Hand-over note after the visit to a dealer in workshop machines

The dealer supplies small machine shops, which mark serial numbers and type data on their own parts. They want a benchtop pneumatic dot peen marking machine under the dealer's colours, 300 a year. The users have no service staff, so a worn marking tip must be changed at the bench without opening the machine.

What it must do:
- Mark a field of 110 x 80 mm, at 40 mm/s, with dots no more than 0.3 mm apart.
- Repeat within 0.1 mm, with an even mark over the whole field.
- Take work from 3 mm plate to blocks 250 mm high, up to 250 x 250 mm in plan and 20 kg, marked in the middle of the top.
- Hold the customers' jigs, which use M6 T-nuts in 8 mm slots.
- Change working height a few times a shift, and stay there with the power off. Users write down the height for each job, so it must be readable to 1 mm.

What it connects to:
- Shop air on an 8 mm hose, 4 bar as a rule and 6 bar at most. Their compressors can spare 100 l/min.
- 230 V mains, 100 W.
- A PC by USB, and a foot pedal.

Room and weight: the machine may take 350 mm of bench width, 550 mm of depth and 800 mm of height at any setting. If the electronics stand beside it, they get 400 x 350 x 120 mm, plugs not counted. Two people carry it in, so 70 kg is the limit.

It stands in ordinary workshops with metal dust and oily hands.

Our side: we are a general machinery maker with machining and fabrication in house. We also have steady suppliers for castings, forgings, plastics, springs, gears, heat treatment, coating and electronics.

The designer's answer:

## What the brief asks in numbers

- **Blow rate.** 40 mm/s with dots 0.3 mm apart needs 133 blows a second.
- **Slide acceleration.** Reaching 40 mm/s within 0.1 mm takes v²/2s = 8 m/s².
- **Hammer reaction.** I choose a 12 mm piston. At 6 bar it pushes 112 mm² x 0.6 MPa = 67 N, upward on the head.
- **Height.** The tip stands about 5 mm over the work, so it must go from 8 to 255 mm above the table.

## What moves, and what stands still

| Choice | Taken | Rejected | Why it loses |
|---|---|---|---|
| Marking motion | tip moves over fixed work | table moves | 20 kg x 8 m/s² = 160 N, and a 300 mm table moving 114 mm sweeps 414 mm; 350 is allowed |
| Blow control | piston that cycles by itself | valve switched for each dot | a 200 mm tube of 4 mm bore holds 2.5 cm³; x 4 bar x 133/s = 80 l/min, and the cylinder's 1.35 cm³ adds 43 |
| Height guide | two rods | one round post | only clamping sets its direction; 0.026° shifts the mark 0.1 mm at 221 mm |
| Slide drive | belt, motor above the slide | screw in line | motor 40 + coupling 20 + bearings 20 + carriage 34 + travel 114 = 228 mm, more than the 224 mm between the frame's sides |
| Table | ribbed casting | solid steel, equally deep | 33 mm of steel weighs 25 kg against about 15, which adds 10 kg to what two people carry |

The electronics go in a separate case. Rods and screw fill the column, and the head should stay light.

## The hammer

Air enters through a 1.5 mm throttle into a small chamber over the piston. After 3 mm the piston's top passes four flutes in the sleeve. Air then escapes through two 3 mm vents, and the spring returns the piston. The spring's rate is about 2 N/mm, so it pushes 3 N at rest and 19 N at the full 8 mm stroke, against 45 N of air at 4 bar. Polyurethane washers stop the piston at both ends.

I estimate 210 blows a second of 50 mJ at a 5 mm gap, on 70 l/min. The rate falls to about 155 at 7 mm. All this needs testing.

The carbide pin is plain 3.175 mm stock, pressed into a hardened piston. The brass sleeve guides it and unscrews from below, with a pin spanner in the vents.

## Slides and their motors

The beam rides on two MGN12H guides and carries a third for the tip. Travel is 114 x 84 mm, 2 mm over the field at each end.

Both axes use a 0.4 N m NEMA 17 motor and a 20-tooth GT2 pulley, 40 mm a turn. Holding force is 0.4 / 0.00637 = 63 N, and I count on 40 N running. The Y axis moves about 1.25 kg: 10 N to accelerate, and I allow 10 N for friction. A microstep is 40 / 3200 = 0.0125 mm. Fork sensors give home, and buffers end the travel.

## Keeping the tip still at 300 mm

Two hardened 30 mm rods stand 43 mm apart inside the column. With the head at the top and the tip at the field's front edge, the hammer's 67 N x 261 mm = 17.5 N m bends them over 414 mm. The tip lifts 17,500 x 414 x 261 / (210,000 x 79,500) = 0.11 mm, before any help from the column's shell.

Bush play matters more: 0.05 mm over 43 mm lets the tip swing ±0.3 mm there. A lever therefore presses a brass shoe on both rods and takes up the play.

A Tr18 x 4 screw lifts the head, about 16 kg. Its slope is 4 / (π x 16) = 0.08, under the usual thread friction of about 0.1, so it holds without a brake. The lever secures it against hammering. I expect about 0.4 N m at the wheel, or 10 N on the 38 mm crank.

Dowels in every flat joint from the table to the deck, with coating kept off the faces, hold the marking plane level. A 3 mm gusset on each side stiffens the deck. I estimate its first mode at 460 Hz or more, well above the blow rate.

## Pieces for 300 machines a year

This volume pays for a casting pattern and an extrusion die. Sheet and bar need no tooling of their own.

| Pieces | Material | Process | What it asks of the shape |
|---|---|---|---|
| Base | cast iron | sand cast, milled | 2° draft and 3 mm root fillets on ribs; slots milled |
| Foot and top plates, nut block, collar | S235 | milled | plain blocks, holes square to the faces |
| Back plate, deck | S235, 10 mm | laser, milled | flat outlines |
| Column back | S235, 8 mm | laser | welded to the shell |
| Guide rods; stop tube | hardened shaft; S235 | turned ends; sawn | plain lengths |
| Shell, cap, hood, cheeks, brackets, pointer, gussets, case | DC01 | laser; all but the gussets bent or rolled | one thickness, roomy holes where welded |
| Flags | stainless 304 | laser, bent | 1 mm sheet |
| Beam, carriage, idler post, belt dog | 6061-T6 | milled, anodised | light and open to the cutter |
| Lock shoe, belt clamps | brass C360 | milled | flat bars; the clamps' grooves open at one end |
| Sleeve; holder | brass C360; stainless 303 | turned | round, bored from the ends |
| Piston; spring | tool steel O1; spring steel | turned, hardened, ground; coiled | ground fits |
| Trims | PVC | extruded | one section, mitred at the two front corners |
| Motion board | FR4 | etched, placed | four standoffs |

Guides, motors, belts, bearings, lead screw, valve, regulator, supply, drivers and connectors are bought.

## Leads that follow the head

One 19-pole lead joins case and head. It arches over the head in 20 mm conduit, leaving 25 mm for fingers round the crank. High-flex leads run to the beam in a clipped loop. Air passes a filter regulator behind the collar, then a valve on the back plate. A plug inside parts the hood's wiring from the frame's.

## Building and servicing

1. Join nut block, screw, rods and end plates; bolt them to the base.
2. Lower the welded shell over them; fit wheel, collar, pointer, lock and regulator.
3. Build deck, back plate and Y guides on the bench; bolt them to the collar.
4. Add valve, motors, beam and belts, then the hammer.
5. Fit the hood with four screws from behind; connect the case.

For a new tip, the user unscrews the sleeve below the hood and changes pin and piston together, since they are pressed into one. The sleeve goes back dry at 5 N m.

## Check against the brief

- **Field 110 x 80 mm:** met, 114 x 84 mm of travel.
- **40 mm/s, dots within 0.3 mm:** to be tested; estimated 0.26 mm at the widest gap.
- **Repeat 0.1 mm, even mark:** to be tested.
- **Work 3 to 250 mm high:** met; the tip goes from 6 to 298 mm above the table.
- **250 x 250 mm in plan:** met; centred under the field, the block lies wholly on the table and ends 66 mm before the column.
- **20 kg:** to be tested on the ribbed table.
- **M6 T-nuts, 8 mm slots:** met; 8 mm throat, and 15 x 7 mm below it for the nut's 13 x 6 mm.
- **Height changed a few times a shift:** met, at most 73 turns at about 10 N.
- **Height stays with power off:** met by screw and lever; a 50 N pull puts 2.4 kN on the shoe, and friction of 0.1 holds 240 N against the head's 157 N; the hold under hammering is to be tested.
- **Height readable to 1 mm:** met. A pointer on the collar ends 1 mm from the column's face, so even a look from 45° above shifts the reading by no more than 1 mm. Read against the hood's top edge, 84 mm ahead of the scale, it would shift 84 mm. The scale has a figure every 10 mm and runs from 233 to 483 mm above the table, where its 250 mm cover the 255 - 8 = 247 mm of working heights. If it ended at 376 mm, the pointer would pass it with work 143 mm high. It shows the height of the work when the tip is 5 mm over it.
- **Air, 100 l/min:** to be tested; estimated 70 at 4 bar. At 6 bar it would be about 70 x 7/5 = 98, too near the limit for an estimate, so the regulator must hold 4. The 8 mm inlet is met.
- **230 V, 100 W:** to be tested; motors 2 x 1.5 A x 24 V = 72 W, valve and relay 7 W, then board and losses.
- **USB and pedal:** met; USB opening at the case's rear, pedal sockets on case and hood.
- **Machine size:** met, 300 x about 500 x 690 mm with the head at the top; 350 x 550 x 800 is allowed.
- **Case size:** met, 328 x 308 x 90 mm with the stop button, within 400 x 350 x 120.
- **70 kg:** met; base 15 + column 16 + head 16 + case 5 = about 52 kg, and no more than 60 kg with leads and accessories.
- **Tip change without opening:** met; the spanner's holes lie 35 mm below the hood's trim.
- **Metal dust and oily hands:** to be tested; the head is open below, the column has a slot at the back, and the case has vents in its sides. Covers and vent filters aren't in the model yet and must be worked out before release.
- **300 a year:** the processes above suit it, but capacity isn't shown; the hours per machine have to be worked out.
- **Dealer's colours:** open; drawn in beige, slate and blue, which the dealer has yet to confirm.

The trade-off I accept:
- Full height travel takes 73 turns.

What else must change before release:
- At the lowest stop a fired pin reaches a bare table: the tip stands 6 mm over it, and the stroke is 8 mm. A stop tube 3 mm longer would leave 1 mm, and put the tip 6 mm over a 3 mm plate.
- A 200 N pull on the lock lever puts about 9.6 kN on the shoe: 9,600 x 43 / (4 x 378) = 270 MPa, a lot for brass. Either the shoe gets thicker, with a recess for it in the collar's pad, or the lever gets a torque limit.

The stop is a red mushroom button on a yellow disc at the front of the case, since a flat power button is hard to find and hit in a hurry. It latches when struck and opens the circuit of the relay's coil, and the relay cuts the 24 V to motors and valve. When it is twisted out, the board starts afresh and waits for the start button or pedal. Before release the safety assessment must still settle the button's place and circuit, which hangs on one relay.

What I don't accept is that fingers can get under the hammer, which no button prevents. This need is missed. A guard round the tip has to be worked out that suits work from 3 to 250 mm high, clears the customers' jigs and leaves the sleeve within reach for a new tip; the safety assessment must settle it before release. The model has no such guard yet.

design.py (build123d, millimetres) builds the pieces and their assembly, and ends with product, the parts list, where each made piece names the folder of its shop programs. Part 1 of 4:

FILE: design.py
"""Benchtop pneumatic dot peen marker, field 110 x 80, with its controller."""
import math
from dataclasses import dataclass

from build123d import *


X, Y, Z = (1, 0, 0), (0, 1, 0), (0, 0, 1)
LEFT, FRONT, DOWN = (-1, 0, 0), (0, -1, 0), (0, 0, -1)
SIDES = (-1, 1)
CUT = Mode.SUBTRACT
PITCH = {2.5: 0.45, 3: 0.5, 4: 0.7, 5: 0.8, 6: 1, 8: 1.25, 10: 1.5}
CLEAR = {2.5: 2.9, 3: 3.4, 4: 4.5, 5: 5.5, 6: 6.6, 8: 9, 10: 11}
ROOMY = {3: 4, 4: 5.5}  # clearance holes where bent or welded pieces meet
COUNTERBORE = {3: 6, 6: 11, 8: 14, 10: 18}
G18, G18_PITCH, G14, G14_PITCH = 9.728, 0.907, 13.157, 1.337  # ISO 228 pipe threads G1/8 and G1/4
GASKET_T = 1
DRILL_POINT = 140
LEAD_IN = 0.5
DOWEL_D, DOWEL_L, DOWEL_FIT, DOWEL_SLOT = 6, 20, 0.03, 2  # ISO 2338 m6; holes are reamed so much under or over the pin


@dataclass(frozen=True)
class Holes:
    """A pattern of like holes: their mouths, the way they run in, and how they are finished."""
    at: list
    way: tuple
    d: float
    depth: float
    kind: str = "drill"  # drill, tap, ream, bore (a fit with a flat floor), recess or slot (drawn out along x)
    blind: bool = False
    counterbore: tuple = (0, 0)
    countersink: float = 0
    relief: float = 0  # a thread's mouth is drilled to the clearance size so deep, which gives its screw more length to stretch

    @property
    def core(self):
        return {"tap": round((self.d - PITCH.get(self.d, 0)) * 10 + 0.01) / 10 if self.d > 3 else self.d - PITCH.get(self.d, 0), "ream": round(self.d - 0.2, 1)}.get(self.kind, self.d)

    @property
    def core_depth(self):
        return self.depth + {"tap": 3 * PITCH.get(self.d, 0), "ream": 0.6}.get(self.kind, 0) * self.blind


def clearance(at, way, screw, depth, sunk=0):
    return Holes(at, way, CLEAR[screw], depth, counterbore=(COUNTERBORE[screw], sunk) if sunk else (0, 0))


def roomy(at, way, screw, depth):
    return Holes(at, way, ROOMY[screw], depth)


def tapped(at, way, screw, depth, blind=True, relief=0):
    return Holes(at, way, screw, depth, "tap", blind, relief=relief)


def seat(at, way, d, depth, blind=True):
    return Holes(at, way, d, depth, "bore", blind, countersink=d + 2 * LEAD_IN)


def pressed(at, way, dowel, depth, blind=False, fit=DOWEL_FIT):
    return Holes(at, way, dowel - fit, depth, "ream", blind, countersink=dowel + 0.6)


def slipped(at, way, dowel, depth, blind=True):
    return Holes(at, way, dowel + DOWEL_FIT, depth, "ream", blind, countersink=dowel + 0.6)


def located(at, way, dowel, depth, blind=True):
    """A slot and a round hole for a pair of dowels, so that their distance needn't match."""
    return [Holes(at[:1], way, dowel + DOWEL_FIT, depth, "slot", blind), slipped(at[1:], way, dowel, depth, blind)]


def level(points, z):
    return [(x, y, z) for x, y in points]


def upright(points, y):
    return [(x, y, z) for x, z in points]


def grid(a, b):
    return [(i * a / 2, j * b / 2) for i in SIDES for j in SIDES]


def row(count, pitch):
    return [(k - (count - 1) / 2) * pitch for k in range(count)]


# ---------------------------------------------------------------- Base (origin: on the table, under the middle of the column's front face)
FOOT_D, FOOT_H = 44, 22
BASE_W, BASE_T, BASE_FRONT, BASE_REAR = 300, 18, -320, 68
TABLE_Z = FOOT_H + BASE_T
BASE_CORNER, BASE_EDGE = 16, 1.5
BASE_SHOULDER_Y, BASE_NECK_Y, BASE_NECK_W, BASE_NECK_R = -75, -20, 140, 12
RIB_H, RIB_W, RIB_R, SPINE_X, SPINE_Y = 15, 18, 6, 39, (-280, 16)  # two spines lead the column's moment forward to the feet
SLOT_RIB_W, SLOT_RIB_END, FRONT_RIB_Y, SEAT_RIB_Y, BRACE_Y = 24, 122, -247, -13, (-48, -8)  # ribs make good what the T-slots cut away
CAST_DRAFT, CAST_FILLET, BASE_H = 2, 3, BASE_T + RIB_H
SLOT_X, SLOT_END_Y, CROSS_SLOT_Y, SLOT_ENTRY_D = 90, -110, (-255, -155), 20
SLOT_THROAT, SLOT_LIP, SLOT_W, SLOT_DEPTH = 8, 5, 15, 12  # T-slots for DIN 508 M6 nuts, whose corners pass the round entries
TABLE_HOLES = Holes(level([(-133, -290), (133, -290), (0, -86)], 0), DOWN, 9, BASE_T)
FRONT_FEET, REAR_FEET = (106, -285), (47, 44)
FOOT_HOLES = tapped([(s * x, y, -BASE_T) for x, y in (FRONT_FEET, REAR_FEET) for s in SIDES], Z, 8, 11)

# ---------------------------------------------------------------- Column
COLUMN_W, COLUMN_D, COLUMN_H = 125, 65, 562
BEVEL_X = 26  # the top falls away from here at 45 degrees
SHELL_T, SHELL_R, COLUMN_BACK_T = 3, 2, 8
COLUMN_IN = COLUMN_W / 2 - SHELL_T
BEVEL_END_Z = COLUMN_H - (COLUMN_IN - SHELL_R - BEVEL_X)  # the bend ends square
RULER_X, RULER_TOP, RULER_LENGTH, TICK_LENGTHS, TICK_W, TICK_DEPTH = -40, 483, 250, (10, 12, 16), 0.3, 0.3  # the pointer shows the work's height here when the tip is 5 over it
FIGURE_X, FIGURE_W, FIGURE_H, FIGURE_PITCH = -20.5, 3, 5, 4.4
STROKES = {"a": (0, 2), "b": (1, 1), "c": (1, -1), "d": (0, -2), "e": (-1, -1), "f": (-1, 1), "g": (0, 0)}  # in half widths and quarter heights from a digit's middle
FIGURES = ("abcdef", "bc", "abdeg", "abcdg", "bcfg", "acdfg", "acdefg", "abc", "abcdefg", "abcdfg")  # the strokes of 0 to 9
BACK_SLOT_W, BACK_SLOT_Z = 70, (128, 508)
GUIDE_Y, SCREW_X = 30, -39
ROD_D, ROD_L, ROD_SEAT, RODS = 30, 500, 10, [(-5.5, 0), (37.5, 0)]  # as stout and as far apart as the shell allows beside the screw
ROD_THREAD, ROD_RELIEF = 22, 4
FOOT_PLATE_T, FOOT_SEAT, TOP_PLATE_T, PLATE_PLAY, PLATE_R = 50, 36, 22, 0.8, 4  # the shell lies on the plates' right side and has its play on the left
PLATE_REAR = COLUMN_D - COLUMN_BACK_T - GUIDE_Y
ROD_Z = TABLE_Z + FOOT_PLATE_T - FOOT_SEAT
TOP_PLATE_Z = ROD_Z + ROD_L - ROD_SEAT
BEARING_BORE, BEARING_D, BEARING_W, BEARING_RELIEF = 12, 28, 8, 20  # 6001
BEARING_SEAT, END_FLOAT = BEARING_D + 0.01, 1  # H7; only the top plate locates the screw, and the lower bearing floats
THRUST_D, THRUST_H = 26, 9  # 51101; it lies on the plate's milled face, free to follow the 6001 below it
THRUST_Z = TOP_PLATE_Z + TOP_PLATE_T
COLUMN_BOLTS, COLUMN_DOWELS, COLUMN_DOWEL_D, COLUMN_DOWEL_IN = grid(34, 38), [(s * 48, -16) for s in SIDES], 8, 11
BACK_SCREW_X, BACK_SCREW_Z = 51, 12
SIDE_SCREW_Y, SIDE_SCREW_Z = 27, 519
COLUMN_BOLT_HOLES = clearance([(x, y + GUIDE_Y, -BASE_T) for x, y in COLUMN_BOLTS], Z, 10, BASE_T, 2)
BASE_DOWEL_HOLES = pressed([(x, y + GUIDE_Y, 0) for x, y in COLUMN_DOWELS], DOWN, COLUMN_DOWEL_D, COLUMN_DOWEL_IN, True, fit=0.02)  # a lighter press in cast iron
FOOT_ROD_HOLES = clearance(level(RODS, 0), Z, 8, FOOT_PLATE_T - FOOT_SEAT, 9)
PLATE_REAR_HOLES = tapped([(s * BACK_SCREW_X, PLATE_REAR, BACK_SCREW_Z) for s in SIDES], FRONT, 6, 10)
FOOT_PLATE_HOLES = [
    seat(level(RODS, FOOT_PLATE_T), DOWN, ROD_D + 0.02, FOOT_SEAT),
    seat([(SCREW_X, 0, FOOT_PLATE_T)], DOWN, BEARING_SEAT, BEARING_W + END_FLOAT),
    Holes([(SCREW_X, 0, 0)], Z, BEARING_RELIEF, FOOT_PLATE_T - BEARING_W - END_FLOAT),
    tapped(level(COLUMN_BOLTS, 0), Z, 10, 22), *located(level(COLUMN_DOWELS, 0), Z, COLUMN_DOWEL_D, DOWEL_L - COLUMN_DOWEL_IN + 1), FOOT_ROD_HOLES, PLATE_REAR_HOLES]
TOP_ROD_HOLES = clearance(level(RODS, TOP_PLATE_T), DOWN, 8, TOP_PLATE_T - ROD_SEAT)
TOP_PLATE_HOLES = [
    seat(level(RODS, 0), Z, ROD_D + 0.02, ROD_SEAT),
    seat([(SCREW_X, 0, 0)], Z, BEARING_SEAT, BEARING_W),
    Holes([(SCREW_X, 0, TOP_PLATE_T)], DOWN, BEARING_RELIEF, TOP_PLATE_T - BEARING_W),
    tapped([(COLUMN_IN, SIDE_SCREW_Y - GUIDE_Y, TABLE_Z + SIDE_SCREW_Z - TOP_PLATE_Z)], LEFT, 3, 7), TOP_ROD_HOLES, PLATE_REAR_HOLES]
SHELL_HOLES = roomy([(COLUMN_W / 2, SIDE_SCREW_Y, SIDE_SCREW_Z)], LEFT, 3, SHELL_T)
COLUMN_BACK_HOLES = clearance([(s * BACK_SCREW_X, COLUMN_D, z + BACK_SCREW_Z) for z in (0, TOP_PLATE_Z - TABLE_Z) for s in SIDES], FRONT, 6, COLUMN_BACK_T)

# ---------------------------------------------------------------- Height drive: Tr18x4, self-locking
SCREW_D, SCREW_LEAD, SCREW_CHAMFER, JOURNAL_PRESS = 18, 4, 1, 0.01  # ISO 2904; the k5 journals are turned from its core, and the chamfers keep the shoulders on the inner rings
SCREW_Z = TABLE_Z + FOOT_PLATE_T - BEARING_W
WHEEL_Z, WHEEL_D, WHEEL_H, WHEEL_RIM_H, WHEEL_HUB_D, WHEEL_HUB_H, WHEEL_BORE = 610, 96, 26.5, 12.5, 38, 19.5, 10
CRANK_R, HANDLE_D, HANDLE_L = 38, 18, 45
KEY_W, KEY_L, KEY_SUNK = 3, 14, 1.8  # DIN 6885 A 3x3x14
LOCK_NUT_H = 6

# ---------------------------------------------------------------- Height carriage
COLLAR_Z, COLLAR_H, COLLAR_GAP, COLLAR_SIDE_T, COLLAR_END_T = 248, 80, 1.5, 14, 12
HEAD_BACK = -86
COLLAR_SIDE_X = COLUMN_W / 2 + COLLAR_GAP + COLLAR_SIDE_T / 2
COLLAR_W = 2 * COLLAR_SIDE_X + COLLAR_SIDE_T
COLLAR_IN_Y, COLLAR_MID_Z = COLUMN_D + COLLAR_GAP, COLLAR_Z + COLLAR_H / 2
COLLAR_SIDE_L = COLLAR_IN_Y - HEAD_BACK - COLLAR_END_T
HEIGHT_DOWN, HEIGHT_UP = -76, TOP_PLATE_Z - COLLAR_Z - COLLAR_H
STOP_D, STOP_WALL, STOP_L = 40, 4, COLLAR_Z + HEIGHT_DOWN - TABLE_Z - FOOT_PLATE_T
BLOCK_W, BLOCK_D, BUSH_D, BUSH_L, BUSH_PRESS = 116, 50, 35, 25, 0.04  # H7 / r7
NUT_D, NUT_FLANGE_T, NUT_SCREWS = 26, 8, grid(20, 32)
PAD_W, PAD_T = 66, COLLAR_IN_Y - GUIDE_Y - BLOCK_D / 2  # reaches through the column's slot
SHOE_X = (RODS[0][0] + RODS[1][0]) / 2
SHOE_W, SHOE_H, SHOE_T, SHOE_R, SHOE_PLAY, LEVER_STUD = 52, 28, 9, 4, 0.2, 32  # the shoe bridges both rods, so the lever takes up the play of all four bushes
# Dowels in every joint from the table to the deck hold the marking plane level; the joints' faces are masked for coating.
PAD_SCREWS, PAD_DOWELS, PAD_DOWEL_IN = [(x, s * 22) for x in (-23, SHOE_X) for s in SIDES], [(s * 26, 33) for s in SIDES], 14
CORNER_SCREWS, CORNER_DOWELS, DOWEL_IN = grid(2 * COLLAR_SIDE_X, 52), [(s * COLLAR_SIDE_X, 0) for s in SIDES], 11
HEAD_BOLTS, HEAD_DOWELS = grid(116, 52), [(s * 44, 0) for s in SIDES]
BRACKET_SCREWS = [(-38, 8), (-56, 8)]
CORNER_THREAD, CORNER_RELIEF, HEAD_BOLT_RELIEF, BRACKET_RELIEF = 22, 9, 3, 3
POINTER_X, POINTER_W, POINTER_T, POINTER_R, POINTER_H, POINTER_GAP = -44, 20, 2, 2, 22, 1  # its top edge stands above the hood, and covers only the left ends of the ticks
POINTER_SCREWS = [(POINTER_X + s * 5, COLLAR_END_T / 2) for s in SIDES]
SHOE_POCKET_DEPTH = (BLOCK_D - ROD_D) / 2 + 1
NUT_BLOCK_HOLES = [
    seat(level(RODS, 0), Z, BUSH_D, COLLAR_H, False), seat([(SCREW_X, 0, 0)], Z, NUT_D, COLLAR_H, False),
    tapped([(SCREW_X + x, y, 0) for x, y in NUT_SCREWS], Z, 5, 10),
    tapped([(x, BLOCK_D / 2, z + COLLAR_H / 2) for x, z in PAD_SCREWS], FRONT, 6, 10),
    *located([(x, BLOCK_D / 2, z + COLLAR_H / 2) for x, z in PAD_DOWELS], FRONT, DOWEL_D, DOWEL_L - PAD_DOWEL_IN + 1)]
COLLAR_SIDE_HOLES = [
    tapped([(0, 0, z) for x, z in CORNER_SCREWS[:2]], Y, 6, CORNER_THREAD, relief=CORNER_RELIEF),
    tapped([(0, COLLAR_SIDE_L, z) for x, z in CORNER_SCREWS[:2]], FRONT, 6, CORNER_THREAD, relief=CORNER_RELIEF),
    *[slipped([(0, y, 0)], way, DOWEL_D, DOWEL_L - DOWEL_IN + 1) for y, way in ((0, Y), (COLLAR_SIDE_L, FRONT))],
    Holes([(COLLAR_SIDE_T / 2, 75, 24)], LEFT, 4, COLLAR_SIDE_T)]
PAD_HOLES = clearance(upright(PAD_SCREWS, COLLAR_END_T), FRONT, 6, COLLAR_END_T + PAD_T, 6.5)
REAR_CORNER_HOLES = clearance(upright(CORNER_SCREWS, COLLAR_END_T), FRONT, 6, COLLAR_END_T, 6.5)
COLLAR_BACK_HOLES = [
    PAD_HOLES, REAR_CORNER_HOLES, tapped([(SHOE_X, COLLAR_END_T, 0)], FRONT, 8, COLLAR_END_T + PAD_T, False), tapped(upright(BRACKET_SCREWS, COLLAR_END_T), FRONT, 5, COLLAR_END_T, False, BRACKET_RELIEF),
    pressed(upright(PAD_DOWELS, -PAD_T), Y, DOWEL_D, PAD_DOWEL_IN, True), pressed(upright(CORNER_DOWELS, 0), Y, DOWEL_D, COLLAR_END_T)]
FRONT_CORNER_HOLES = clearance(upright(CORNER_SCREWS, 0), Y, 6, COLLAR_END_T, 6.5)
POINTER_HOLES = roomy(level(POINTER_SCREWS, COLLAR_H / 2 + POINTER_T), DOWN, 3, POINTER_T)  # their play sets the gap to the column
COLLAR_FRONT_HOLES = [FRONT_CORNER_HOLES, tapped(level(POINTER_SCREWS, COLLAR_H / 2), DOWN, 3, 8), tapped(upright(HEAD_BOLTS, 0), Y, 8, COLLAR_END_T, False, HEAD_BOLT_RELIEF), pressed(upright(HEAD_DOWELS + CORNER_DOWELS, 0), Y, DOWEL_D, COLLAR_END_T)]

# ---------------------------------------------------------------- Regulator bracket (origin: as the collar back's, on its rear face)
REG_T, REG_X, REG_Y, REG_SHELF_Z, REG_SHELF_W, REG_SHELF_L, REG_TOP, REG_WING_Z = 3, -52, 32, -18, 44, 55, 17, -7
REG_NECK, REG_BODY, REG_PORT_Z = 30, 40, -22
CLIP_Z, CLIP_STAND, CLIP_EDGE = 5, 15, 12

# ---------------------------------------------------------------- Head frame
HEAD_W, HEAD_FRONT, HEAD_R, HOOD_T, HOOD_BEND, HOOD_FLANGE = 236, -254.5, 45, 1.5, 1, 18
FRAME_Z, BACK_PLATE_W, BACK_PLATE_H, FRAME_T = 199, 224, 141, 10
FRAME_Y = HEAD_BACK - FRAME_T
HOOD_TOP, HOOD_BOTTOM = FRAME_Z + BACK_PLATE_H + HOOD_T, 198
HOOD_D = HEAD_BACK + HOOD_T - HEAD_FRONT
TRIM_H, TRIM_WALL, TRIM_GRIP, TRIM_PLAY, TRIM_BEAD, TRIM_BEVEL = 7, 1, 0.15, 0.1, 0.4, 1.5
TRIM_SIDE_L = HOOD_D - HOOD_T - HOOD_BEND - 1
DECK_W, DECK_D, WINDOW_W, DECK_BAR, WINDOW_R = BACK_PLATE_W, 154, 160, 32, 6
DECK_SCREW_X, DECK_DOWEL_X, DECK_DOWEL_D, DECK_DOWEL_L, DECK_DOWEL_IN = (-87, -30, 30, 87), (-55, 55), 4, 16, 10
# A gusset on each side lifts the gantry's first mode to 460 Hz and more, well over the hammer's rate.
GUSSET_T, GUSSET_LEG, GUSSET_SCREWS = 3, 138, (35, 80, 128)
HEAD_BOLT_SEAT, KEY_HOLE = (15, 4.5), 5
HOOD_SCREW_X, HOOD_SCREW_Z, HOOD_SCREW_RELIEF = 107, (225, 320), 4

# ---------------------------------------------------------------- X and Y slides
FIELD_X, FIELD_Y, OVERRUN = 110, 80, 2
X_REACH, Y_REACH = FIELD_X / 2 + OVERRUN, FIELD_Y / 2 + OVERRUN
PIN_X, BEAM_Y = 21, -170
RAIL_W, RAIL_H, RAIL_PITCH, RAIL_HOLES, RAIL_WEB = 12, 8, 25, 6, 3.5  # MGN12
GUIDE_L, GUIDE_W, GUIDE_H, GUIDE_SCREWS = 45.4, 27, 13, grid(20, 20)  # MGN12H block
Y_RAIL_X, Y_RAIL_L, Y_RAIL_Y, X_RAIL_L, RAIL_SEAT = 96.5, 135, -167.5, 160, 1
RAIL_Z = FRAME_Z + FRAME_T - RAIL_SEAT
BEAM_Z = RAIL_Z + GUIDE_H
BEAM_W, BEAM_H, BEAM_FRONT, BEAM_REAR, BEAM_WALL_Y, BEAM_RELIEF = 222, 24, -16, 24, 10, 6
BUFFER_D, BUFFER_L = 8, 8  # polyurethane: it gives 0.2 under the stalled motor
CARRIAGE_W, CARRIAGE_Z, CARRIAGE_FRONT, CARRIAGE_BLOCK_H, CARRIAGE_WEB, CARRIAGE_BACK = 34, 183, -17, 22, 9, 18
CARRIAGE_SLIT, PINCH_Y, PINCH_Z = 3, -12.5, 5
BEAM_GAP = 2 * (X_REACH + BUFFER_L) + CARRIAGE_W
PIN_OFFSET = BEAM_WALL_Y - GUIDE_H - CARRIAGE_BACK
X_RAIL_Z = BEAM_Z + BEAM_H / 2
MOTOR_SIZE, MOTOR_L, MOTOR_PILOT, MOTOR_SHAFT, MOTOR_SHAFT_L, MOTOR_SCREWS = 42.3, 40, 22, 5, 20, grid(31, 31)  # NEMA 17
PULLEY_TEETH, BELT_PITCH, PULLEY_D, BELT_T, BELT_W, PULLEY_DROP, IDLER_H = 20, 2, 12.2, 0.7, 6, 16, 10  # GT2
MM_A_TURN = PULLEY_TEETH * BELT_PITCH
BELT_BACK = PULLEY_D / 2 + BELT_T
MOUNT_T, MOUNT_R, MOUNT_W, MOUNT_REACH, MOUNT_END, MOUNT_LEG, MOUNT_ADJUST = 2.5, 2, 42, 25.5, 21.5, 45, 3
MOUNT_SLOTS, MOUNT_RELIEF = [(-8, -28), (-8, -40)], 3
X_MOTOR_X, X_IDLER_X, X_BELT_Y, X_BELT_Z = -88.5, Y_RAIL_X, BEAM_FRONT + MOUNT_REACH, BEAM_Z + BEAM_H + 1 + IDLER_H / 2
Y_BELT_X, Y_MOTOR_Y, Y_IDLER_Y, Y_BELT_Z = 90, FRAME_Y - MOUNT_T - MOUNT_REACH, -241, 270
POST_X, POST_W, POST_D, POST_H, POST_SCREW_X = 94, 25, 14, Y_BELT_Z - IDLER_H / 2 - 1 - FRAME_Z - FRAME_T, 7
POST_Y = BEAM_Y - Y_REACH + BEAM_FRONT - BUFFER_L - POST_D / 2
CLAMP_L, CLAMP_T, CLAMP_LOW, CLAMP_HEEL, CLAMP_TOP, CLAMP_SCREW_Z, CLAMP_SCREW_X = 14, 4, -3.5, 8, 10, 5.5, 3.5
CLAMP_GROOVE, CLAMP_GROOVE_DEPTH, CLAMP_GROOVES = 1.2, 0.8, 6
DOG_Y, DOG_L, DOG_FOOT, DOG_FOOT_T, DOG_TOWER, DOG_SCREW_X, DOG_SCREW_Y = -12, 18, 8, 6, 11, -4, (0, 7.5)
DOG_X = Y_BELT_X + BELT_BACK
SENSOR_W, SENSOR_T, SENSOR_HOLES, SENSOR_THROAT, SENSOR_MOUTH = 13.4, 6, (-4, 4), 7, 13  # fork sensor, PM-U25 pattern
FLAG_T, FLAG_R, X_FLAG_TIP, X_FLAG_Z, X_FLAG_SCREW_Z = 1, 1, 10, (28, 36), (27, 33)
FLAG_CLEAR = 3  # from a flag's tip to its fork's throat when the buffer touches
X_SENSOR_Y = (BEAM_WALL_Y + BEAM_REAR) / 2
X_SENSOR_X = -X_REACH + X_FLAG_TIP - FLAG_CLEAR - SENSOR_THROAT
Y_SENSOR_X, Y_FLAG_DROP, Y_FLAG_FOOT, Y_FLAG_TIP, Y_FLAG_Y, Y_FLAG_SCREWS = -68, 10.5, 12, 17, (11, 24), [(-7.5, 14.5), (-7.5, 20.5)]
Y_SENSOR_Y = BEAM_Y + Y_REACH + Y_FLAG_TIP + FLAG_CLEAR + SENSOR_THROAT
REAR_BUFFER_X = 60
FRAME_SOCKET_AT, FRAME_SOCKET_SIZE, FRAME_SOCKET_SCREW, FRAME_PLUG_SIZE, FRAME_PLUG_IN = (44, 314), (11, 28, 18), 18.5, (8.3, 25, 14), 8  # parts the hood's wiring from the frame's
FRAME_EARTH = (82, 333)
LEAD_CLIP_AT, BEAM_CLIP_AT, LEAD_CLIP_DROP, LEAD_CLIP_BORE, LEAD_CLIP_T = (-21, 256), (-43, 17), 9, 5, 1  # they hold both ends of the loop to the beam
BUNDLE_CLIP_AT = (34, LEAD_CLIP_AT[1])  # it holds the leads off the back plate, and clear of the head bolt's seat
VALVE_AT, VALVE_BODY, VALVE_PORT_Z, VALVE_SCREW_Y, VALVE_SCREW_Z = (23, 268), 24, -12, 8.5, -3.5

HEAD_BOLT_HOLES = Holes([(x, -FRAME_T, z + COLLAR_MID_Z - FRAME_Z) for x, z in HEAD_BOLTS], Y, CLEAR[8], FRAME_T, counterbore=HEAD_BOLT_SEAT)
HEAD_DOWEL_HOLES = located([(x, 0, COLLAR_MID_Z - FRAME_Z) for x, z in HEAD_DOWELS], FRONT, DOWEL_D, FRAME_T, False)
DECK_SCREW_HOLES = clearance([(x, 0, FRAME_T / 2) for x in DECK_SCREW_X], FRONT, 5, FRAME_T)
GUSSET_HOLES = Holes(level([p for u in GUSSET_SCREWS for p in ((u, FRAME_T / 2), (FRAME_T / 2, u))], GUSSET_T), DOWN, CLEAR[3], GUSSET_T, countersink=6.8)
BACK_PLATE_EDGE_HOLES = [tapped([(s * BACK_PLATE_W / 2, -FRAME_T / 2, u) for u in GUSSET_SCREWS], (-s, 0, 0), 3, 8) for s in SIDES]
HOOD_SCREW_HOLES = tapped([(s * HOOD_SCREW_X, 0, z - FRAME_Z) for s in SIDES for z in HOOD_SCREW_Z], FRONT, 4, FRAME_T, False, HOOD_SCREW_RELIEF)
BACK_PLATE_HOLES = [
    HEAD_BOLT_HOLES, *located([(x, -FRAME_T, FRAME_T / 2) for x in DECK_DOWEL_X], Y, DECK_DOWEL_D, DECK_DOWEL_L - DECK_DOWEL_IN + 1),
    tapped([(Y_BELT_X - x, -FRAME_T, Y_BELT_Z + PULLEY_DROP + z - FRAME_Z) for x, z in MOUNT_SLOTS], Y, 4, FRAME_T, False, MOUNT_RELIEF),
    tapped([(FRAME_EARTH[0], 0, FRAME_EARTH[1] - FRAME_Z)], FRONT, 4, FRAME_T, False),
    tapped([(x, 0, z - FRAME_Z) for x, z in ((REAR_BUFFER_X, X_RAIL_Z), LEAD_CLIP_AT, BUNDLE_CLIP_AT, *[(FRAME_SOCKET_AT[0], FRAME_SOCKET_AT[1] + s * FRAME_SOCKET_SCREW) for s in SIDES],
                                             *[(VALVE_AT[0] + s * VALVE_SCREW_Y, VALVE_AT[1] - VALVE_SCREW_Z) for s in SIDES])], FRONT, 3, FRAME_T, False)]
POST_SCREW_HOLES = Holes([(POST_X + s * POST_SCREW_X, POST_Y - FRAME_Y, 0) for s in SIDES], Z, CLEAR[4], FRAME_T, countersink=9)
DECK_TIE_HOLES = Holes([(s * 44, -20, FRAME_T) for s in SIDES], DOWN, 8, FRAME_T)
DECK_HOLES = [
    tapped([(s * Y_RAIL_X, Y_RAIL_Y - FRAME_Y + y, FRAME_T - RAIL_SEAT) for s in SIDES for y in row(RAIL_HOLES, RAIL_PITCH)], DOWN, 3, FRAME_T - RAIL_SEAT, False),
    tapped([(Y_SENSOR_X + x, Y_SENSOR_Y - FRAME_Y, FRAME_T) for x in SENSOR_HOLES], DOWN, 2.5, 5.5),
    tapped([(x, 0, FRAME_T / 2) for x in DECK_SCREW_X], FRONT, 5, 12),
    *[tapped([(s * DECK_W / 2, FRAME_T - u, FRAME_T / 2) for u in GUSSET_SCREWS], (-s, 0, 0), 3, 8) for s in SIDES],
    # a key reaches the screws that tension the Y belt through these, and the fourth through the window
    Holes([(Y_BELT_X + x, Y_MOTOR_Y - FRAME_Y + y, FRAME_T) for x, y in MOTOR_SCREWS[1:]], DOWN, KEY_HOLE, FRAME_T),
    pressed([(x, 0, FRAME_T / 2) for x in DECK_DOWEL_X], FRONT, DECK_DOWEL_D, DECK_DOWEL_IN, True), POST_SCREW_HOLES, DECK_TIE_HOLES]
BEAM_SCREW_HOLES = clearance([(s * Y_RAIL_X + x, y, BEAM_H) for s in SIDES for x, y in GUIDE_SCREWS], DOWN, 3, BEAM_H, 15)
BEAM_HOLES = [
    BEAM_SCREW_HOLES, tapped([(X_IDLER_X, X_BELT_Y, BEAM_H)], DOWN, 5, 11),
    tapped([(DOG_X + DOG_SCREW_X, DOG_Y + y, BEAM_H) for y in DOG_SCREW_Y], DOWN, 3, 8),
    tapped([(X_SENSOR_X, X_SENSOR_Y + y, 0) for y in SENSOR_HOLES] + [(Y_SENSOR_X + x, y, 0) for x, y in Y_FLAG_SCREWS], Z, 2.5, 6.5),
    tapped([(x, BEAM_WALL_Y, BEAM_H / 2) for x in row(RAIL_HOLES, RAIL_PITCH)], Y, 3, 8),
    tapped([(X_MOTOR_X + x, BEAM_FRONT, X_BELT_Z + PULLEY_DROP + z - BEAM_Z) for x, z in MOUNT_SLOTS], Y, 4, 11, relief=MOUNT_RELIEF),
    tapped(upright([BEAM_CLIP_AT], BEAM_REAR), FRONT, 3, 6)]
POST_HOLES = [
    tapped([(Y_BELT_X - POST_X, Y_IDLER_Y - POST_Y, POST_H)], DOWN, 5, 11), tapped([(s * POST_SCREW_X, 0, 0) for s in SIDES], Z, 4, 12),
    tapped([(0, POST_D / 2, X_RAIL_Z - FRAME_Z - FRAME_T)], FRONT, 3, 8)]
DOG_H = Y_BELT_Z + CLAMP_TOP - BEAM_Z - BEAM_H
DOG_FOOT_HOLES = clearance([(DOG_SCREW_X, y, DOG_FOOT_T) for y in DOG_SCREW_Y], DOWN, 3, DOG_FOOT_T)
DOG_CLAMP_HOLES = clearance([(DOG_TOWER, s * CLAMP_SCREW_X, DOG_H - CLAMP_TOP + CLAMP_SCREW_Z) for s in SIDES], LEFT, 3, DOG_TOWER)
CLAMP_HOLES = tapped([(s * CLAMP_SCREW_X, BELT_T, CLAMP_SCREW_Z) for s in SIDES], Y, 3, CLAMP_T, False)

# ---------------------------------------------------------------- Impact unit (sleeve's origin: the shoulder that meets the holder)
HOLDER_D, HOLDER_NOSE_D, HOLDER_H = 29, 26, 17
SPIGOT_D, PORT_DEPTH = 16, 8
# Air enters by a throttle into a chamber over the piston. The piston flies past the tops of four flutes, the chamber empties faster than it fills, and the spring brings it back.
# At 4 bar and a gap of 5 mm it works out at about 210 blows a second of 50 mJ, on 70 l/min.
THROTTLE_D, CHAMBER_D, CHAMBER_H = 1.5, 8, 9
SLEEVE_THREAD, SLEEVE_PITCH, SLEEVE_TOP, SLEEVE_RELIEF_D, SLEEVE_RELIEF_W = 18, 1, 12.1, 16.4, 1.6  # M18x1
HOLDER_BORE, HOLDER_RELIEF_D, HOLDER_RELIEF_W, SEAL_SEAT_D, SEAL_SEAT_H = 13.5, 18.3, 2.5, 18.4, 5
PILOT_D, PILOT_H = SEAL_SEAT_D - 0.05, 4
NECK_D, NECK_H, RING_D, RING_H, CONE_D, NOSE_D, CONE_H = 20, 2, 24, 6, 15.5, 9, 29.5
PISTON_D, PISTON_H, PISTON_PLAY, PISTON_Z, BOSS_D, BOSS_H, BOSS_R, STROKE = 12, 10, 0.03, 2, 5.4, 3, 0.5, 8
PIN_D, PIN_OUT, PIN_GRIP, PIN_PRESS = 25.4 / 8, 6.5, 10, 0.015  # the pin is plain 1/8 inch h6 stock; its seat is ground so much under size
SEAL_BORE, SEAL_CORD, GROOVE_D, GROOVE_Z = 15.5, 1.5, 16, (1, 3)  # a closed groove in the pilot: the ring is squeezed 20 %
RETURN_BUFFER, STROKE_BUFFER = (8, 16, 1.5), (8.2, PISTON_D + 0.2, 2)  # bore, outside and height of the washers that stop the piston; the lower is pressed into the bore
FLUTE_D, FLUTE_DEPTH, FLUTE_Z, VENT_D, VENT_Z = 6, 0.8, (-5.5, 9), 3, -4.2  # the flutes open after 3 mm; the vents also take a pin spanner
SPRING_D, SPRING_WIRE, SPRING_COILS, SPRING_L, SPRING_FREE, SPRING_ROOM = 7.8, 0.9, 10, 23, 24.5, 8.2  # shot peened; 90 to 380 MPa at a gap of 5
SLEEVE_Z = CARRIAGE_Z - HOLDER_H
NOSE_Z, CYLINDER_Z = -NECK_H - RING_H - CONE_H, PISTON_Z - STROKE - STROKE_BUFFER[2]
PIN_L = PISTON_Z - BOSS_H + PIN_GRIP - NOSE_Z + PIN_OUT
CARRIAGE_H = X_BELT_Z + CLAMP_TOP - CARRIAGE_Z
CARRIAGE_STEP_Y, CARRIAGE_STEP_Z = X_BELT_Y - BELT_BACK - PIN_OFFSET, X_BELT_Z + CLAMP_LOW - CARRIAGE_Z
CARRIAGE_FACE = CARRIAGE_BACK - CARRIAGE_WEB
CARRIAGE_SCREW_HOLES = clearance([(x, CARRIAGE_FACE, X_RAIL_Z - CARRIAGE_Z + z) for x, z in GUIDE_SCREWS], Y, 3, CARRIAGE_WEB)
CARRIAGE_CLAMP_HOLES = clearance([(s * CLAMP_SCREW_X, CARRIAGE_FACE, CARRIAGE_H - CLAMP_TOP + CLAMP_SCREW_Z) for s in SIDES], Y, 3, CARRIAGE_STEP_Y - CARRIAGE_FACE)
PINCH_HOLE = clearance([(-CARRIAGE_W / 2, PINCH_Y, PINCH_Z)], X, 4, (CARRIAGE_W - CARRIAGE_SLIT) / 2)
X_BUFFER_HOLES = [tapped([(s * CARRIAGE_W / 2, CARRIAGE_FACE + CARRIAGE_WEB / 2, X_RAIL_Z - CARRIAGE_Z)], (-s, 0, 0), 3, 8) for s in SIDES]
X_FLAG_HOLES = tapped([(CARRIAGE_W / 2, CARRIAGE_FACE + CARRIAGE_WEB / 2, z) for z in X_FLAG_SCREW_Z], LEFT, 2.5, 6.5)
CARRIAGE_HOLES = [
    seat([(0, 0, 0)], Z, SPIGOT_D, CARRIAGE_BLOCK_H + 1), CARRIAGE_SCREW_HOLES, CARRIAGE_CLAMP_HOLES, PINCH_HOLE,
    tapped([(CARRIAGE_W / 2, PINCH_Y, PINCH_Z)], LEFT, 4, (CARRIAGE_W - CARRIAGE_SLIT) / 2, False), *X_BUFFER_HOLES, X_FLAG_HOLES]

# ---------------------------------------------------------------- On the hood
SOCKET_AT, SOCKET_FLANGE, SOCKET_FLANGE_T, SOCKET_BODY, SOCKET_TAIL, SOCKET_SCREWS = (-95, -122), 33, 2.5, 22, 10, grid(26, 26)
PLUG_L = 68
SADDLE_AT, SADDLE_SCREW_X = (-50.5, -126), 8.5
HOOD_LEAD_D, BUTTON_LEAD_D = 5.5, 2
SADDLE_W, SADDLE_T, SADDLE_WALL, SADDLE_BORE, SADDLE_DEPTH = 8, 1.5, 1, 3 * BUTTON_LEAD_D, HOOD_LEAD_D + BUTTON_LEAD_D  # it holds the lead to the frame plug and the buttons' leads up under the hood, clear of the slides
AUX_AT, GROMMET_AT, HEAD_BUTTONS = (-22, -119), (0, -108), [(54, -195), (79, -195)]
BUTTON_HOLE, GROMMET_HOLE, TUBE_D = 16, 10, 6
LEAD_D = 9
CONDUIT_D, CONDUIT_ROOT, CONDUIT_BORE, CONDUIT_PITCH, CONDUIT_GRIP = 20, 17, 14, 4.5, 6
CONDUIT_X, CONDUIT_Y, CONDUIT_CLIP_TOP, CONDUIT_END_Z = -124, 108, 325, 272  # it leans away, and leaves 25 for the fingers round the crank at every height
CONDUIT_ARCH = [(-96, -114, 432), (-103, -80, 454), (-111, -38, 460), (-119, 5, 456), (-123, 45, 439), (CONDUIT_X, 77, 413), (CONDUIT_X, 98, 380)]
CONDUIT_Z = HOOD_TOP + PLUG_L - CONDUIT_GRIP
HOOD_HOLES = [
    Holes(level([SOCKET_AT], HOOD_TOP), DOWN, SOCKET_BODY + 0.5, HOOD_T), Holes(level([AUX_AT, *HEAD_BUTTONS], HOOD_TOP), DOWN, BUTTON_HOLE + 0.2, HOOD_T),
    Holes(level([GROMMET_AT], HOOD_TOP), DOWN, GROMMET_HOLE, HOOD_T),
    clearance([(SOCKET_AT[0] + x, SOCKET_AT[1] + y, HOOD_TOP) for x, y in SOCKET_SCREWS] + [(SADDLE_AT[0] + s * SADDLE_SCREW_X, SADDLE_AT[1], HOOD_TOP) for s in SIDES], DOWN, 3, HOOD_T)]

# ---------------------------------------------------------------- Controller (origin: under the middle of the front panel)
CASE_W, CASE_D, CASE_H, CASE_T, CASE_R, VISOR, CASE_FOOT_D, CASE_FOOT_H = 325, 265, 80, 1.5, 1, 12, 20, 10
CASE_AT = (354, -220, CASE_FOOT_H)
CASE_FLANGE, CASE_PLAY, CASE_SCREW_Y, CASE_SCREW_Z = 16, 0.3, (50, 215), 9
VENTS, VENT_PITCH, VENT_W, VENT_H, VENT_AT = 19, 8, 3, 30, (140, 44)
PANEL_Z, PANEL_BUTTON_X, STOP_BUTTON_X, ROCKER_X, ROCKER_HOLE = 39, (-78, -33), 57, 118, (22, 19.3)
STOP_HEAD_D, STOP_HEAD_H, STOP_DISC_D, STOP_DISC_T = 30, 22, 40, 1
CASE_FEET = [(x, y + CASE_D / 2) for x, y in grid(285, 225)]
REAR_Z, INLET_X, INLET_HOLE, INLET_SCREW_X, FUSE_X, FUSE_HOLE, LEAD_X, PEDAL_X = 45, 120, (27.5, 20), 20, 72, 12, -5, -55
SUPPLY_AT, SUPPLY_SIZE, SUPPLY_SCREWS = (92, 125), (97, 159, 30), grid(66, 78)
SUPPLY_WASHER_T = 1.5  # the supply takes 3 mm of screw at most
DRIVERS_AT, DRIVER_SIZE, DRIVER_SCREW_Y = [(-5, 85), (-5, 180)], (55, 86, 21), 39.5
BOARD_AT, BOARD_SIZE, BOARD_CORNER, BOARD_T, BOARD_STAND, BOARD_SCREWS = (-100, 217), (80, 90), 2, 1.6, 8, grid(70, 80)
USB_X, USB_HOLE = -12, (13.5, 12.5)  # USB type B
EARTH_AT, BOND_AT, COVER_EARTH = (110, 225), (48, 228), (240, 56)  # studs for the mains earth alone, for the bonding wires, and in the cover's left wall
EARTH_PATCH = 14  # the sheet is masked bare round each stud; a toothed washer and a first nut bear on it, and the terminals lie under a second nut
STUD_L, TERMINAL_T, TOOTHED_T, EARTH_NUT_H = 15, 0.8, 0.5, 3.2
RELAY_AT, RELAY_SIZE, RELAY_FLANGE_T, RELAY_SCREW_X, RELAY_TABS, RELAY_TAB_H = (-115, 95), (28, 28, 25), 3, 20, grid(16, 16), 10
BOARD_PLUGS = {"24 V +": (33, -2.5), "24 V -": (33, 2.5), "Y step": (1, -38), "X step": (18, -38), "head": (22, 22), "air": (-23, -38), "start": (-13, -38), "pedal": (18, 37)}
CLINCH_HOLE = {3: 4.2, 4: 5.4}
COVER_NUT_HOLE, COVER_NUT_H = 4.75, 2.6  # self-clinching lock nuts, since the cover's sheet gives its screws no length to stretch
DRIVER_SCREWS = [(x, y + s * DRIVER_SCREW_Y) for x, y in DRIVERS_AT for s in SIDES]
RELAY_SCREWS = [(RELAY_AT[0] + s * RELAY_SCREW_X, RELAY_AT[1]) for s in SIDES]
BOARD_POSTS = [(BOARD_AT[0] + x, BOARD_AT[1] + y) for x, y in BOARD_SCREWS]
COVER_HOLES = [roomy([(s * CASE_W / 2, y, CASE_SCREW_Z) for y in CASE_SCREW_Y], (-s, 0, 0), 3, CASE_T) for s in SIDES]
SUPPLY_HOLES = clearance([(SUPPLY_AT[0] + x, SUPPLY_AT[1] + y, 0) for x, y in SUPPLY_SCREWS], Z, 3, CASE_T)
TRAY_HOLES = [
    SUPPLY_HOLES, Holes(level(CASE_FEET, 0), Z, CLINCH_HOLE[4], CASE_T), Holes(level(DRIVER_SCREWS + RELAY_SCREWS + BOARD_POSTS, 0), Z, CLINCH_HOLE[3], CASE_T), Holes(level([EARTH_AT, BOND_AT], 0), Z, 4, CASE_T),
    *[Holes([(s * (CASE_W / 2 - CASE_T), y, CASE_SCREW_Z) for y in CASE_SCREW_Y], (-s, 0, 0), COVER_NUT_HOLE, CASE_T) for s in SIDES],
    Holes([(x, 0, PANEL_Z) for x in (*PANEL_BUTTON_X, STOP_BUTTON_X)], Y, BUTTON_HOLE + 0.2, CASE_T),
    Holes([(PEDAL_X, CASE_D, REAR_Z)], FRONT, BUTTON_HOLE + 0.2, CASE_T), Holes([(FUSE_X, CASE_D, REAR_Z)], FRONT, FUSE_HOLE + 0.2, CASE_T), Holes([(LEAD_X, CASE_D, REAR_Z)], FRONT, SOCKET_BODY + 0.5, CASE_T),
    clearance([(LEAD_X + x, CASE_D, REAR_Z + z) for x, z in SOCKET_SCREWS] + [(INLET_X + s * INLET_SCREW_X, CASE_D, REAR_Z) for s in SIDES], FRONT, 3, CASE_T)]


# ================================================================ Sketches and features
def outline(corners):
    """A face through corners (x, y), each rounded if it has a radius as its third number."""
    stops = []
    for before, corner, after in zip([corners[-1], *corners], corners, [*corners[1:], corners[0]]):
        p, r = Vector(*corner[:2]), corner[2] if len(corner) > 2 else 0
        a, b = (Vector(*before[:2]) - p).normalized(), (Vector(*after[:2]) - p).normalized()
        half = math.radians(a.get_angle(b)) / 2
        stops.append((p + a * (r / math.tan(half)), p + (a + b).normalized() * (r / math.sin(half) - r), p + b * (r / math.tan(half))) if r else (p,))
    edges = []
    for stop, following in zip(stops, [*stops[1:], stops[0]]):
        if len(stop) == 3:
            edges.append(Edge.make_three_point_arc(*stop))
        if (following[0] - stop[-1]).length > 1e-6:
            edges.append(Edge.make_line(stop[-1], following[0]))
    return Face(Wire(edges))


def rectangle(x, y, r=0):
    return outline([(x[0], y[0], r), (x[1], y[0], r), (x[1], y[1], r), (x[0], y[1], r)])


def span(size, middle=0):
    return middle - size / 2, middle + size / 2


def folded(points, t, r):
    """The section of a bent sheet whose outside runs through the points, turning left; r is the inside radius."""
    ways = [(Vector(*b) - Vector(*a)).normalized() for a, b in zip(points, points[1:])]
    normals = [Vector(-w.Y, w.X) for w in ways]
    inner = [Vector(*p) + (m + n) * (t / (1 + m.dot(n))) for p, m, n in zip(points, [normals[0], *normals], [*normals, normals[-1]])]
    bends = [0 < k < len(points) - 1 for k in range(len(points))]
    return outline([(*p, (r + t) * b) for p, b in zip(points, bends)] + [(p.X, p.Y, r * b) for p, b in zip(inner, bends)][::-1])


def prism(face, axis, ends, mode=Mode.ADD):
    """Extrudes a sketch along an axis; it is drawn in (y, z), (x, z) or (x, y)."""
    plane, way = {"X": (Plane.YZ, X), "Y": (Plane.XZ, Y), "Z": (Plane.XY, Z)}[axis]
    extrude(Pos(Vector(way) * ends[0]) * (plane * face), ends[1] - ends[0], dir=way, mode=mode)


def block(x, y, z, mode=Mode.ADD, r=0):
    prism(rectangle(x, y, r), "Z", z, mode)


def disc(d, ends, at=(0, 0), axis="Z", mode=Mode.ADD):
    prism(Pos(*at) * Face(Wire.make_circle(d / 2)), axis, ends, mode)


def hexagon(flats, ends, mode=Mode.ADD):
    r = flats / math.sqrt(3)
    prism(outline([(r * math.cos(k * math.pi / 3), r * math.sin(k * math.pi / 3)) for k in range(6)]), "Z", ends, mode)


def spin(profile, mode=Mode.ADD):
    """Revolves a profile of (radius, z) about z."""
    revolve(Plane.XZ * outline(profile), Axis.Z, mode=mode)


def facing(at, way):
    return Plane(origin=at, z_dir=way).location


def slot_faces(h):
    return [Plane(p, x_dir=X, z_dir=h.way) * rectangle(span(h.d + DOWEL_SLOT), span(h.d), h.d / 2) for p in h.at]


def bore(*patterns):
    """Cuts patterns of holes."""
    for h in patterns:
        if h.kind == "slot":
            extrude(slot_faces(h), h.depth, dir=h.way, mode=CUT)
            continue
        r, (wide, sunk) = h.d / 2, h.counterbore
        mouth = [(wide / 2, 0), (wide / 2, sunk), (r, sunk)] if wide else [(h.countersink / 2, 0), (r, h.countersink / 2 - r)] if h.countersink else [(r, 0)]
        if h.relief:
            wide = CLEAR[h.d] / 2
            mouth = [(wide, 0), (wide, h.relief), (r, h.relief + (wide - r) / math.tan(math.radians(DRILL_POINT / 2)))]
        floor = [(0, h.depth)]
        if h.blind and h.kind in ("tap", "ream"):
            floor = [(h.core / 2, h.depth), (h.core / 2, h.core_depth), (0, h.core_depth + h.core / 2 / math.tan(math.radians(DRILL_POINT / 2)))]
        elif h.kind == "bore" and not h.blind:
            floor = [(r + LEAD_IN, h.depth), (0, h.depth)]
        wall = [(r, h.depth - LEAD_IN * (h.kind == "bore" and not h.blind))]
        cutter = Solid.revolve(Plane.XZ * outline([(0, 0), *mouth, *wall, *floor]), 360, Axis.Z)
        add([facing(p, h.way) * cutter for p in h.at], mode=CUT)


def heads(holes, lift=0):
    """Where the screws of a pattern bear."""
    return [facing(Vector(p) + Vector(holes.way) * (holes.counterbore[1] - lift), -Vector(holes.way)) for p in holes.at]

# ================================================================ Stand
def base_outline():
    half = [(BASE_W / 2 - BASE_CORNER, BASE_FRONT), (BASE_W / 2, BASE_FRONT + BASE_CORNER), (BASE_W / 2, BASE_SHOULDER_Y), (BASE_NECK_W / 2, BASE_NECK_Y, BASE_NECK_R), (BASE_NECK_W / 2, BASE_REAR)]
    return outline(half + [(-x, *rest) for x, *rest in reversed(half)])


def rib_plan():
    rear, spine, (inner, outer) = SLOT_END_Y + SLOT_RIB_W / 2, SPINE_X + RIB_W / 2, span(SLOT_RIB_W, SLOT_X)
    with BuildSketch() as plan:
        add(rectangle(span(RIB_W, SPINE_X), SPINE_Y))
        add(rectangle((inner, outer), (FRONT_RIB_Y, rear)))
        add(outline([(inner, rear), (outer, rear), (spine, BRACE_Y[1]), (spine, BRACE_Y[0])]))
        for end, y, wide in ((SLOT_RIB_END, FRONT_RIB_Y, SLOT_RIB_W), (SLOT_RIB_END, CROSS_SLOT_Y[1], SLOT_RIB_W), (SLOT_X, SLOT_END_Y, SLOT_RIB_W), (SPINE_X, SEAT_RIB_Y, RIB_W)):
            add(rectangle((0, end), span(wide, y)))
        mirror(about=Plane.YZ)
        fillet(plan.vertices(), RIB_R)
    return plan.face()


def t_slot(middle):
    half = [(SLOT_THROAT / 2, 0), (SLOT_THROAT / 2, -SLOT_LIP), (SLOT_W / 2, -SLOT_LIP), (SLOT_W / 2, -SLOT_DEPTH)]
    return outline([(middle + u, z) for u, z in half] + [(middle - u, z) for u, z in reversed(half)])


def underside(base):
    """Adds the ribs, which stay as cast."""
    prism(rib_plan(), "Z", (-BASE_H, -BASE_T))
    draft([wall for wall in base.faces(Select.LAST) if abs(wall.normal_at().Z) < 0.1], Plane.XY.offset(-BASE_T), -CAST_DRAFT)
    rim, *pockets = base.faces().filter_by(Plane.XY).filter_by_position(Axis.Z, -BASE_T - 0.1, -BASE_T + 0.1).sort_by(SortBy.AREA, reverse=True)
    fillet([edge for root in (*rim.inner_wires(), *pockets) for edge in root.edges()], CAST_FILLET)


def make_base():
    with BuildPart() as base:
        prism(base_outline(), "Z", (-BASE_T, 0))
        chamfer(base.edges().group_by(Axis.Z)[-1], BASE_EDGE)
        underside(base)
        for y in CROSS_SLOT_Y:
            prism(t_slot(y), "X", span(BASE_W), CUT)
        for s in SIDES:
            prism(t_slot(s * SLOT_X), "Y", (BASE_FRONT, SLOT_END_Y), CUT)
            disc(SLOT_ENTRY_D, (-SLOT_DEPTH, 0), (s * SLOT_X, SLOT_END_Y), mode=CUT)
        bore(TABLE_HOLES, FOOT_HOLES, COLUMN_BOLT_HOLES, BASE_DOWEL_HOLES)
    return base.part


def end_plate_outline():
    return rectangle((PLATE_PLAY - COLUMN_IN, COLUMN_IN), (SHELL_T + 0.5 - GUIDE_Y, PLATE_REAR), PLATE_R)


def make_foot_plate():
    with BuildPart() as plate:
        prism(end_plate_outline(), "Z", (0, FOOT_PLATE_T))
        bore(*FOOT_PLATE_HOLES)
    return plate.part


def make_top_plate():
    with BuildPart() as plate:
        prism(end_plate_outline(), "Z", (0, TOP_PLATE_T))
        bore(*TOP_PLATE_HOLES)
    return plate.part


ROD_HOLES = [tapped([(0, 0, z)], way, 8, ROD_THREAD, relief=ROD_RELIEF) for z, way in ((0, Z), (ROD_L, DOWN))]


def make_guide_rod():
    with BuildPart() as rod:
        disc(ROD_D, (0, ROD_L))
        chamfer(rod.edges().filter_by(GeomType.CIRCLE), 2 * LEAD_IN)
        bore(*ROD_HOLES)
    return rod.part


def make_stop_tube():
    with BuildPart() as tube:
        disc(STOP_D, (0, STOP_L))
        disc(STOP_D - 2 * STOP_WALL, (0, STOP_L), mode=CUT)
    return tube.part


def ruler_ticks():
    """Height and length of each millimetre tick."""
    return [(RULER_TOP - k, TICK_LENGTHS[(k % 5 == 0) + (k % 10 == 0)]) for k in range(RULER_LENGTH + 1)]


def ruler_figures():
    """The figure beside each tenth tick, in straight strokes that don't touch."""
    return [rectangle(span(TICK_W if i else FIGURE_W - 2 * TICK_W, FIGURE_X + n * FIGURE_PITCH + i * FIGURE_W / 2),
                      span(FIGURE_H / 2 - 2 * TICK_W if i else TICK_W, RULER_TOP - k + j * FIGURE_H / 4))
            for k in range(0, RULER_LENGTH + 1, 10) for n, digit in enumerate(str(RULER_LENGTH - k)) for i, j in [STROKES[stroke] for stroke in FIGURES[int(digit)]]]


def make_column_shell(engraved=True):
    w = COLUMN_W / 2
    with BuildPart() as shell:
        prism(folded([(-w, COLUMN_D), (-w, 0), (w, 0), (w, COLUMN_D)], SHELL_T, SHELL_R), "Z", (0, COLUMN_H))
        prism(outline([(BEVEL_X, COLUMN_H), (COLUMN_IN - SHELL_R, BEVEL_END_Z), (w, BEVEL_END_Z), (w, COLUMN_H)]), "Y", (0, COLUMN_D), CUT)
        bore(SHELL_HOLES)
        if engraved:
            extrude([Plane.XZ * rectangle((RULER_X, RULER_X + length), span(TICK_W, z)) for z, length in ruler_ticks()], TICK_DEPTH, dir=Y, mode=CUT)
            extrude([Plane.XZ * face for face in ruler_figures()], TICK_DEPTH, dir=Y, mode=CUT)
    return shell.part


def column_top():
    return [(COLUMN_IN, COLUMN_H - (COLUMN_IN - BEVEL_X)), (BEVEL_X, COLUMN_H), (-COLUMN_IN, COLUMN_H)]


def make_column_back():
    ends = (COLUMN_D - COLUMN_BACK_T, COLUMN_D)
    with BuildPart() as back:
        prism(outline([(-COLUMN_IN, 0), (COLUMN_IN, 0), *column_top()]), "Y", ends)
        prism(rectangle(span(BACK_SLOT_W), BACK_SLOT_Z, 3), "Y", ends, CUT)
        bore(COLUMN_BACK_HOLES)
    return back.part


def make_column_cap():
    (x, z), notch = column_top()[0], SHELL_T + SHELL_R
    with BuildPart() as cap:
        prism(folded(column_top(), SHELL_T, SHELL_R), "Y", (SHELL_T, COLUMN_D - COLUMN_BACK_T))
        # both front corners clear the shell's bends
        prism(outline([(-COLUMN_IN, SHELL_T), (-COLUMN_IN + SHELL_R, SHELL_T), (-COLUMN_IN, notch)]), "Z", (COLUMN_H - SHELL_T, COLUMN_H), CUT)
        slope = Plane((x, 0, z), x_dir=(1, 0, -1), z_dir=(1, 0, 1))
        extrude(slope * outline([(0, SHELL_T), (0, notch), (-2 * SHELL_R, SHELL_T)]), SHELL_T, dir=-slope.z_dir, mode=CUT)
        bore(Holes([(SCREW_X, GUIDE_Y, COLUMN_H)], DOWN, BEARING_BORE + 2, SHELL_T))
    return cap.part


def shoe_outline(play=0):
    return rectangle(span(SHOE_W + 2 * play), span(SHOE_H + 2 * play), SHOE_R + play)


def make_nut_block():
    with BuildPart() as nut_block:
        block(span(BLOCK_W), span(BLOCK_D), (0, COLLAR_H))
        prism(Pos(SHOE_X, COLLAR_H / 2) * shoe_outline(SHOE_PLAY), "Y", (BLOCK_D / 2 - SHOE_POCKET_DEPTH, BLOCK_D / 2), CUT)
        bore(*NUT_BLOCK_HOLES)
    return nut_block.part


def make_collar_side():
    with BuildPart() as side:
        block(span(COLLAR_SIDE_T), (0, COLLAR_SIDE_L), span(COLLAR_H))
        bore(*COLLAR_SIDE_HOLES)
    return side.part


def make_collar_back():
    with BuildPart() as back:
        block(span(COLLAR_W), (0, COLLAR_END_T), span(COLLAR_H))
        block(span(PAD_W), (-PAD_T, 0), span(COLLAR_H))
        bore(*COLLAR_BACK_HOLES)
    return back.part


def make_collar_front():
    with BuildPart() as front:
        block(span(COLLAR_W), (0, COLLAR_END_T), span(COLLAR_H))
        bore(*COLLAR_FRONT_HOLES)
    return front.part


def make_pointer():
    """Drawn in the collar front's frame; it reaches back to the scale on the column."""
    foot, face = COLLAR_H / 2, -HEAD_BACK - POINTER_GAP
    with BuildPart() as pointer:
        prism(folded([(1, foot), (face, foot), (face, foot + POINTER_H)], POINTER_T, POINTER_R), "X", span(POINTER_W, POINTER_X))
        fillet(pointer.edges().filter_by(Axis.Y).group_by(Axis.Z)[-1], 1)
        bore(POINTER_HOLES)
    return pointer.part


def make_lock_shoe():
    with BuildPart() as shoe:
        prism(shoe_outline(), "Z", (0, SHOE_T))
    return shoe.part


REG_SCREW_HOLES = clearance(upright(BRACKET_SCREWS, REG_T), FRONT, 5, REG_T)
REG_WING_X, REG_CLIP_Y = CONDUIT_X + CLIP_STAND, CONDUIT_Y - COLLAR_IN_Y - COLLAR_END_T
CLIP_HOLE = clearance([(REG_WING_X, REG_CLIP_Y, CLIP_Z)], X, 4, REG_T)


def make_regulator_bracket():
    x0, x1 = span(REG_SHELF_W, REG_X)
    with BuildPart() as bracket:
        prism(folded([(0, REG_TOP), (0, REG_SHELF_Z), (REG_SHELF_L, REG_SHELF_Z)], REG_T, REG_T), "X", (x0, x1))
        fillet(bracket.edges().filter_by(Axis.Z).group_by(Axis.Y)[-1], 10)
        prism(folded([(REG_WING_X, REG_CLIP_Y + CLIP_EDGE), (REG_WING_X, 0), (x0, 0)], REG_T, REG_T), "Z", (REG_WING_Z, REG_TOP))
        fillet(bracket.edges().filter_by(Axis.X).group_by(Axis.X)[0].group_by(Axis.Y)[-1], 4)
        bore(REG_SCREW_HOLES, CLIP_HOLE, Holes([(REG_X, REG_Y, REG_SHELF_Z)], Z, REG_NECK + 0.5, REG_T))
    return bracket.part


# ================================================================ Head
def make_back_plate():
    with BuildPart() as plate:
        prism(rectangle(span(BACK_PLATE_W), (0, BACK_PLATE_H), 1), "Y", (-FRAME_T, 0))
        bore(*BACK_PLATE_HOLES, HOOD_SCREW_HOLES, *HEAD_DOWEL_HOLES, DECK_SCREW_HOLES, *BACK_PLATE_EDGE_HOLES)
    return plate.part
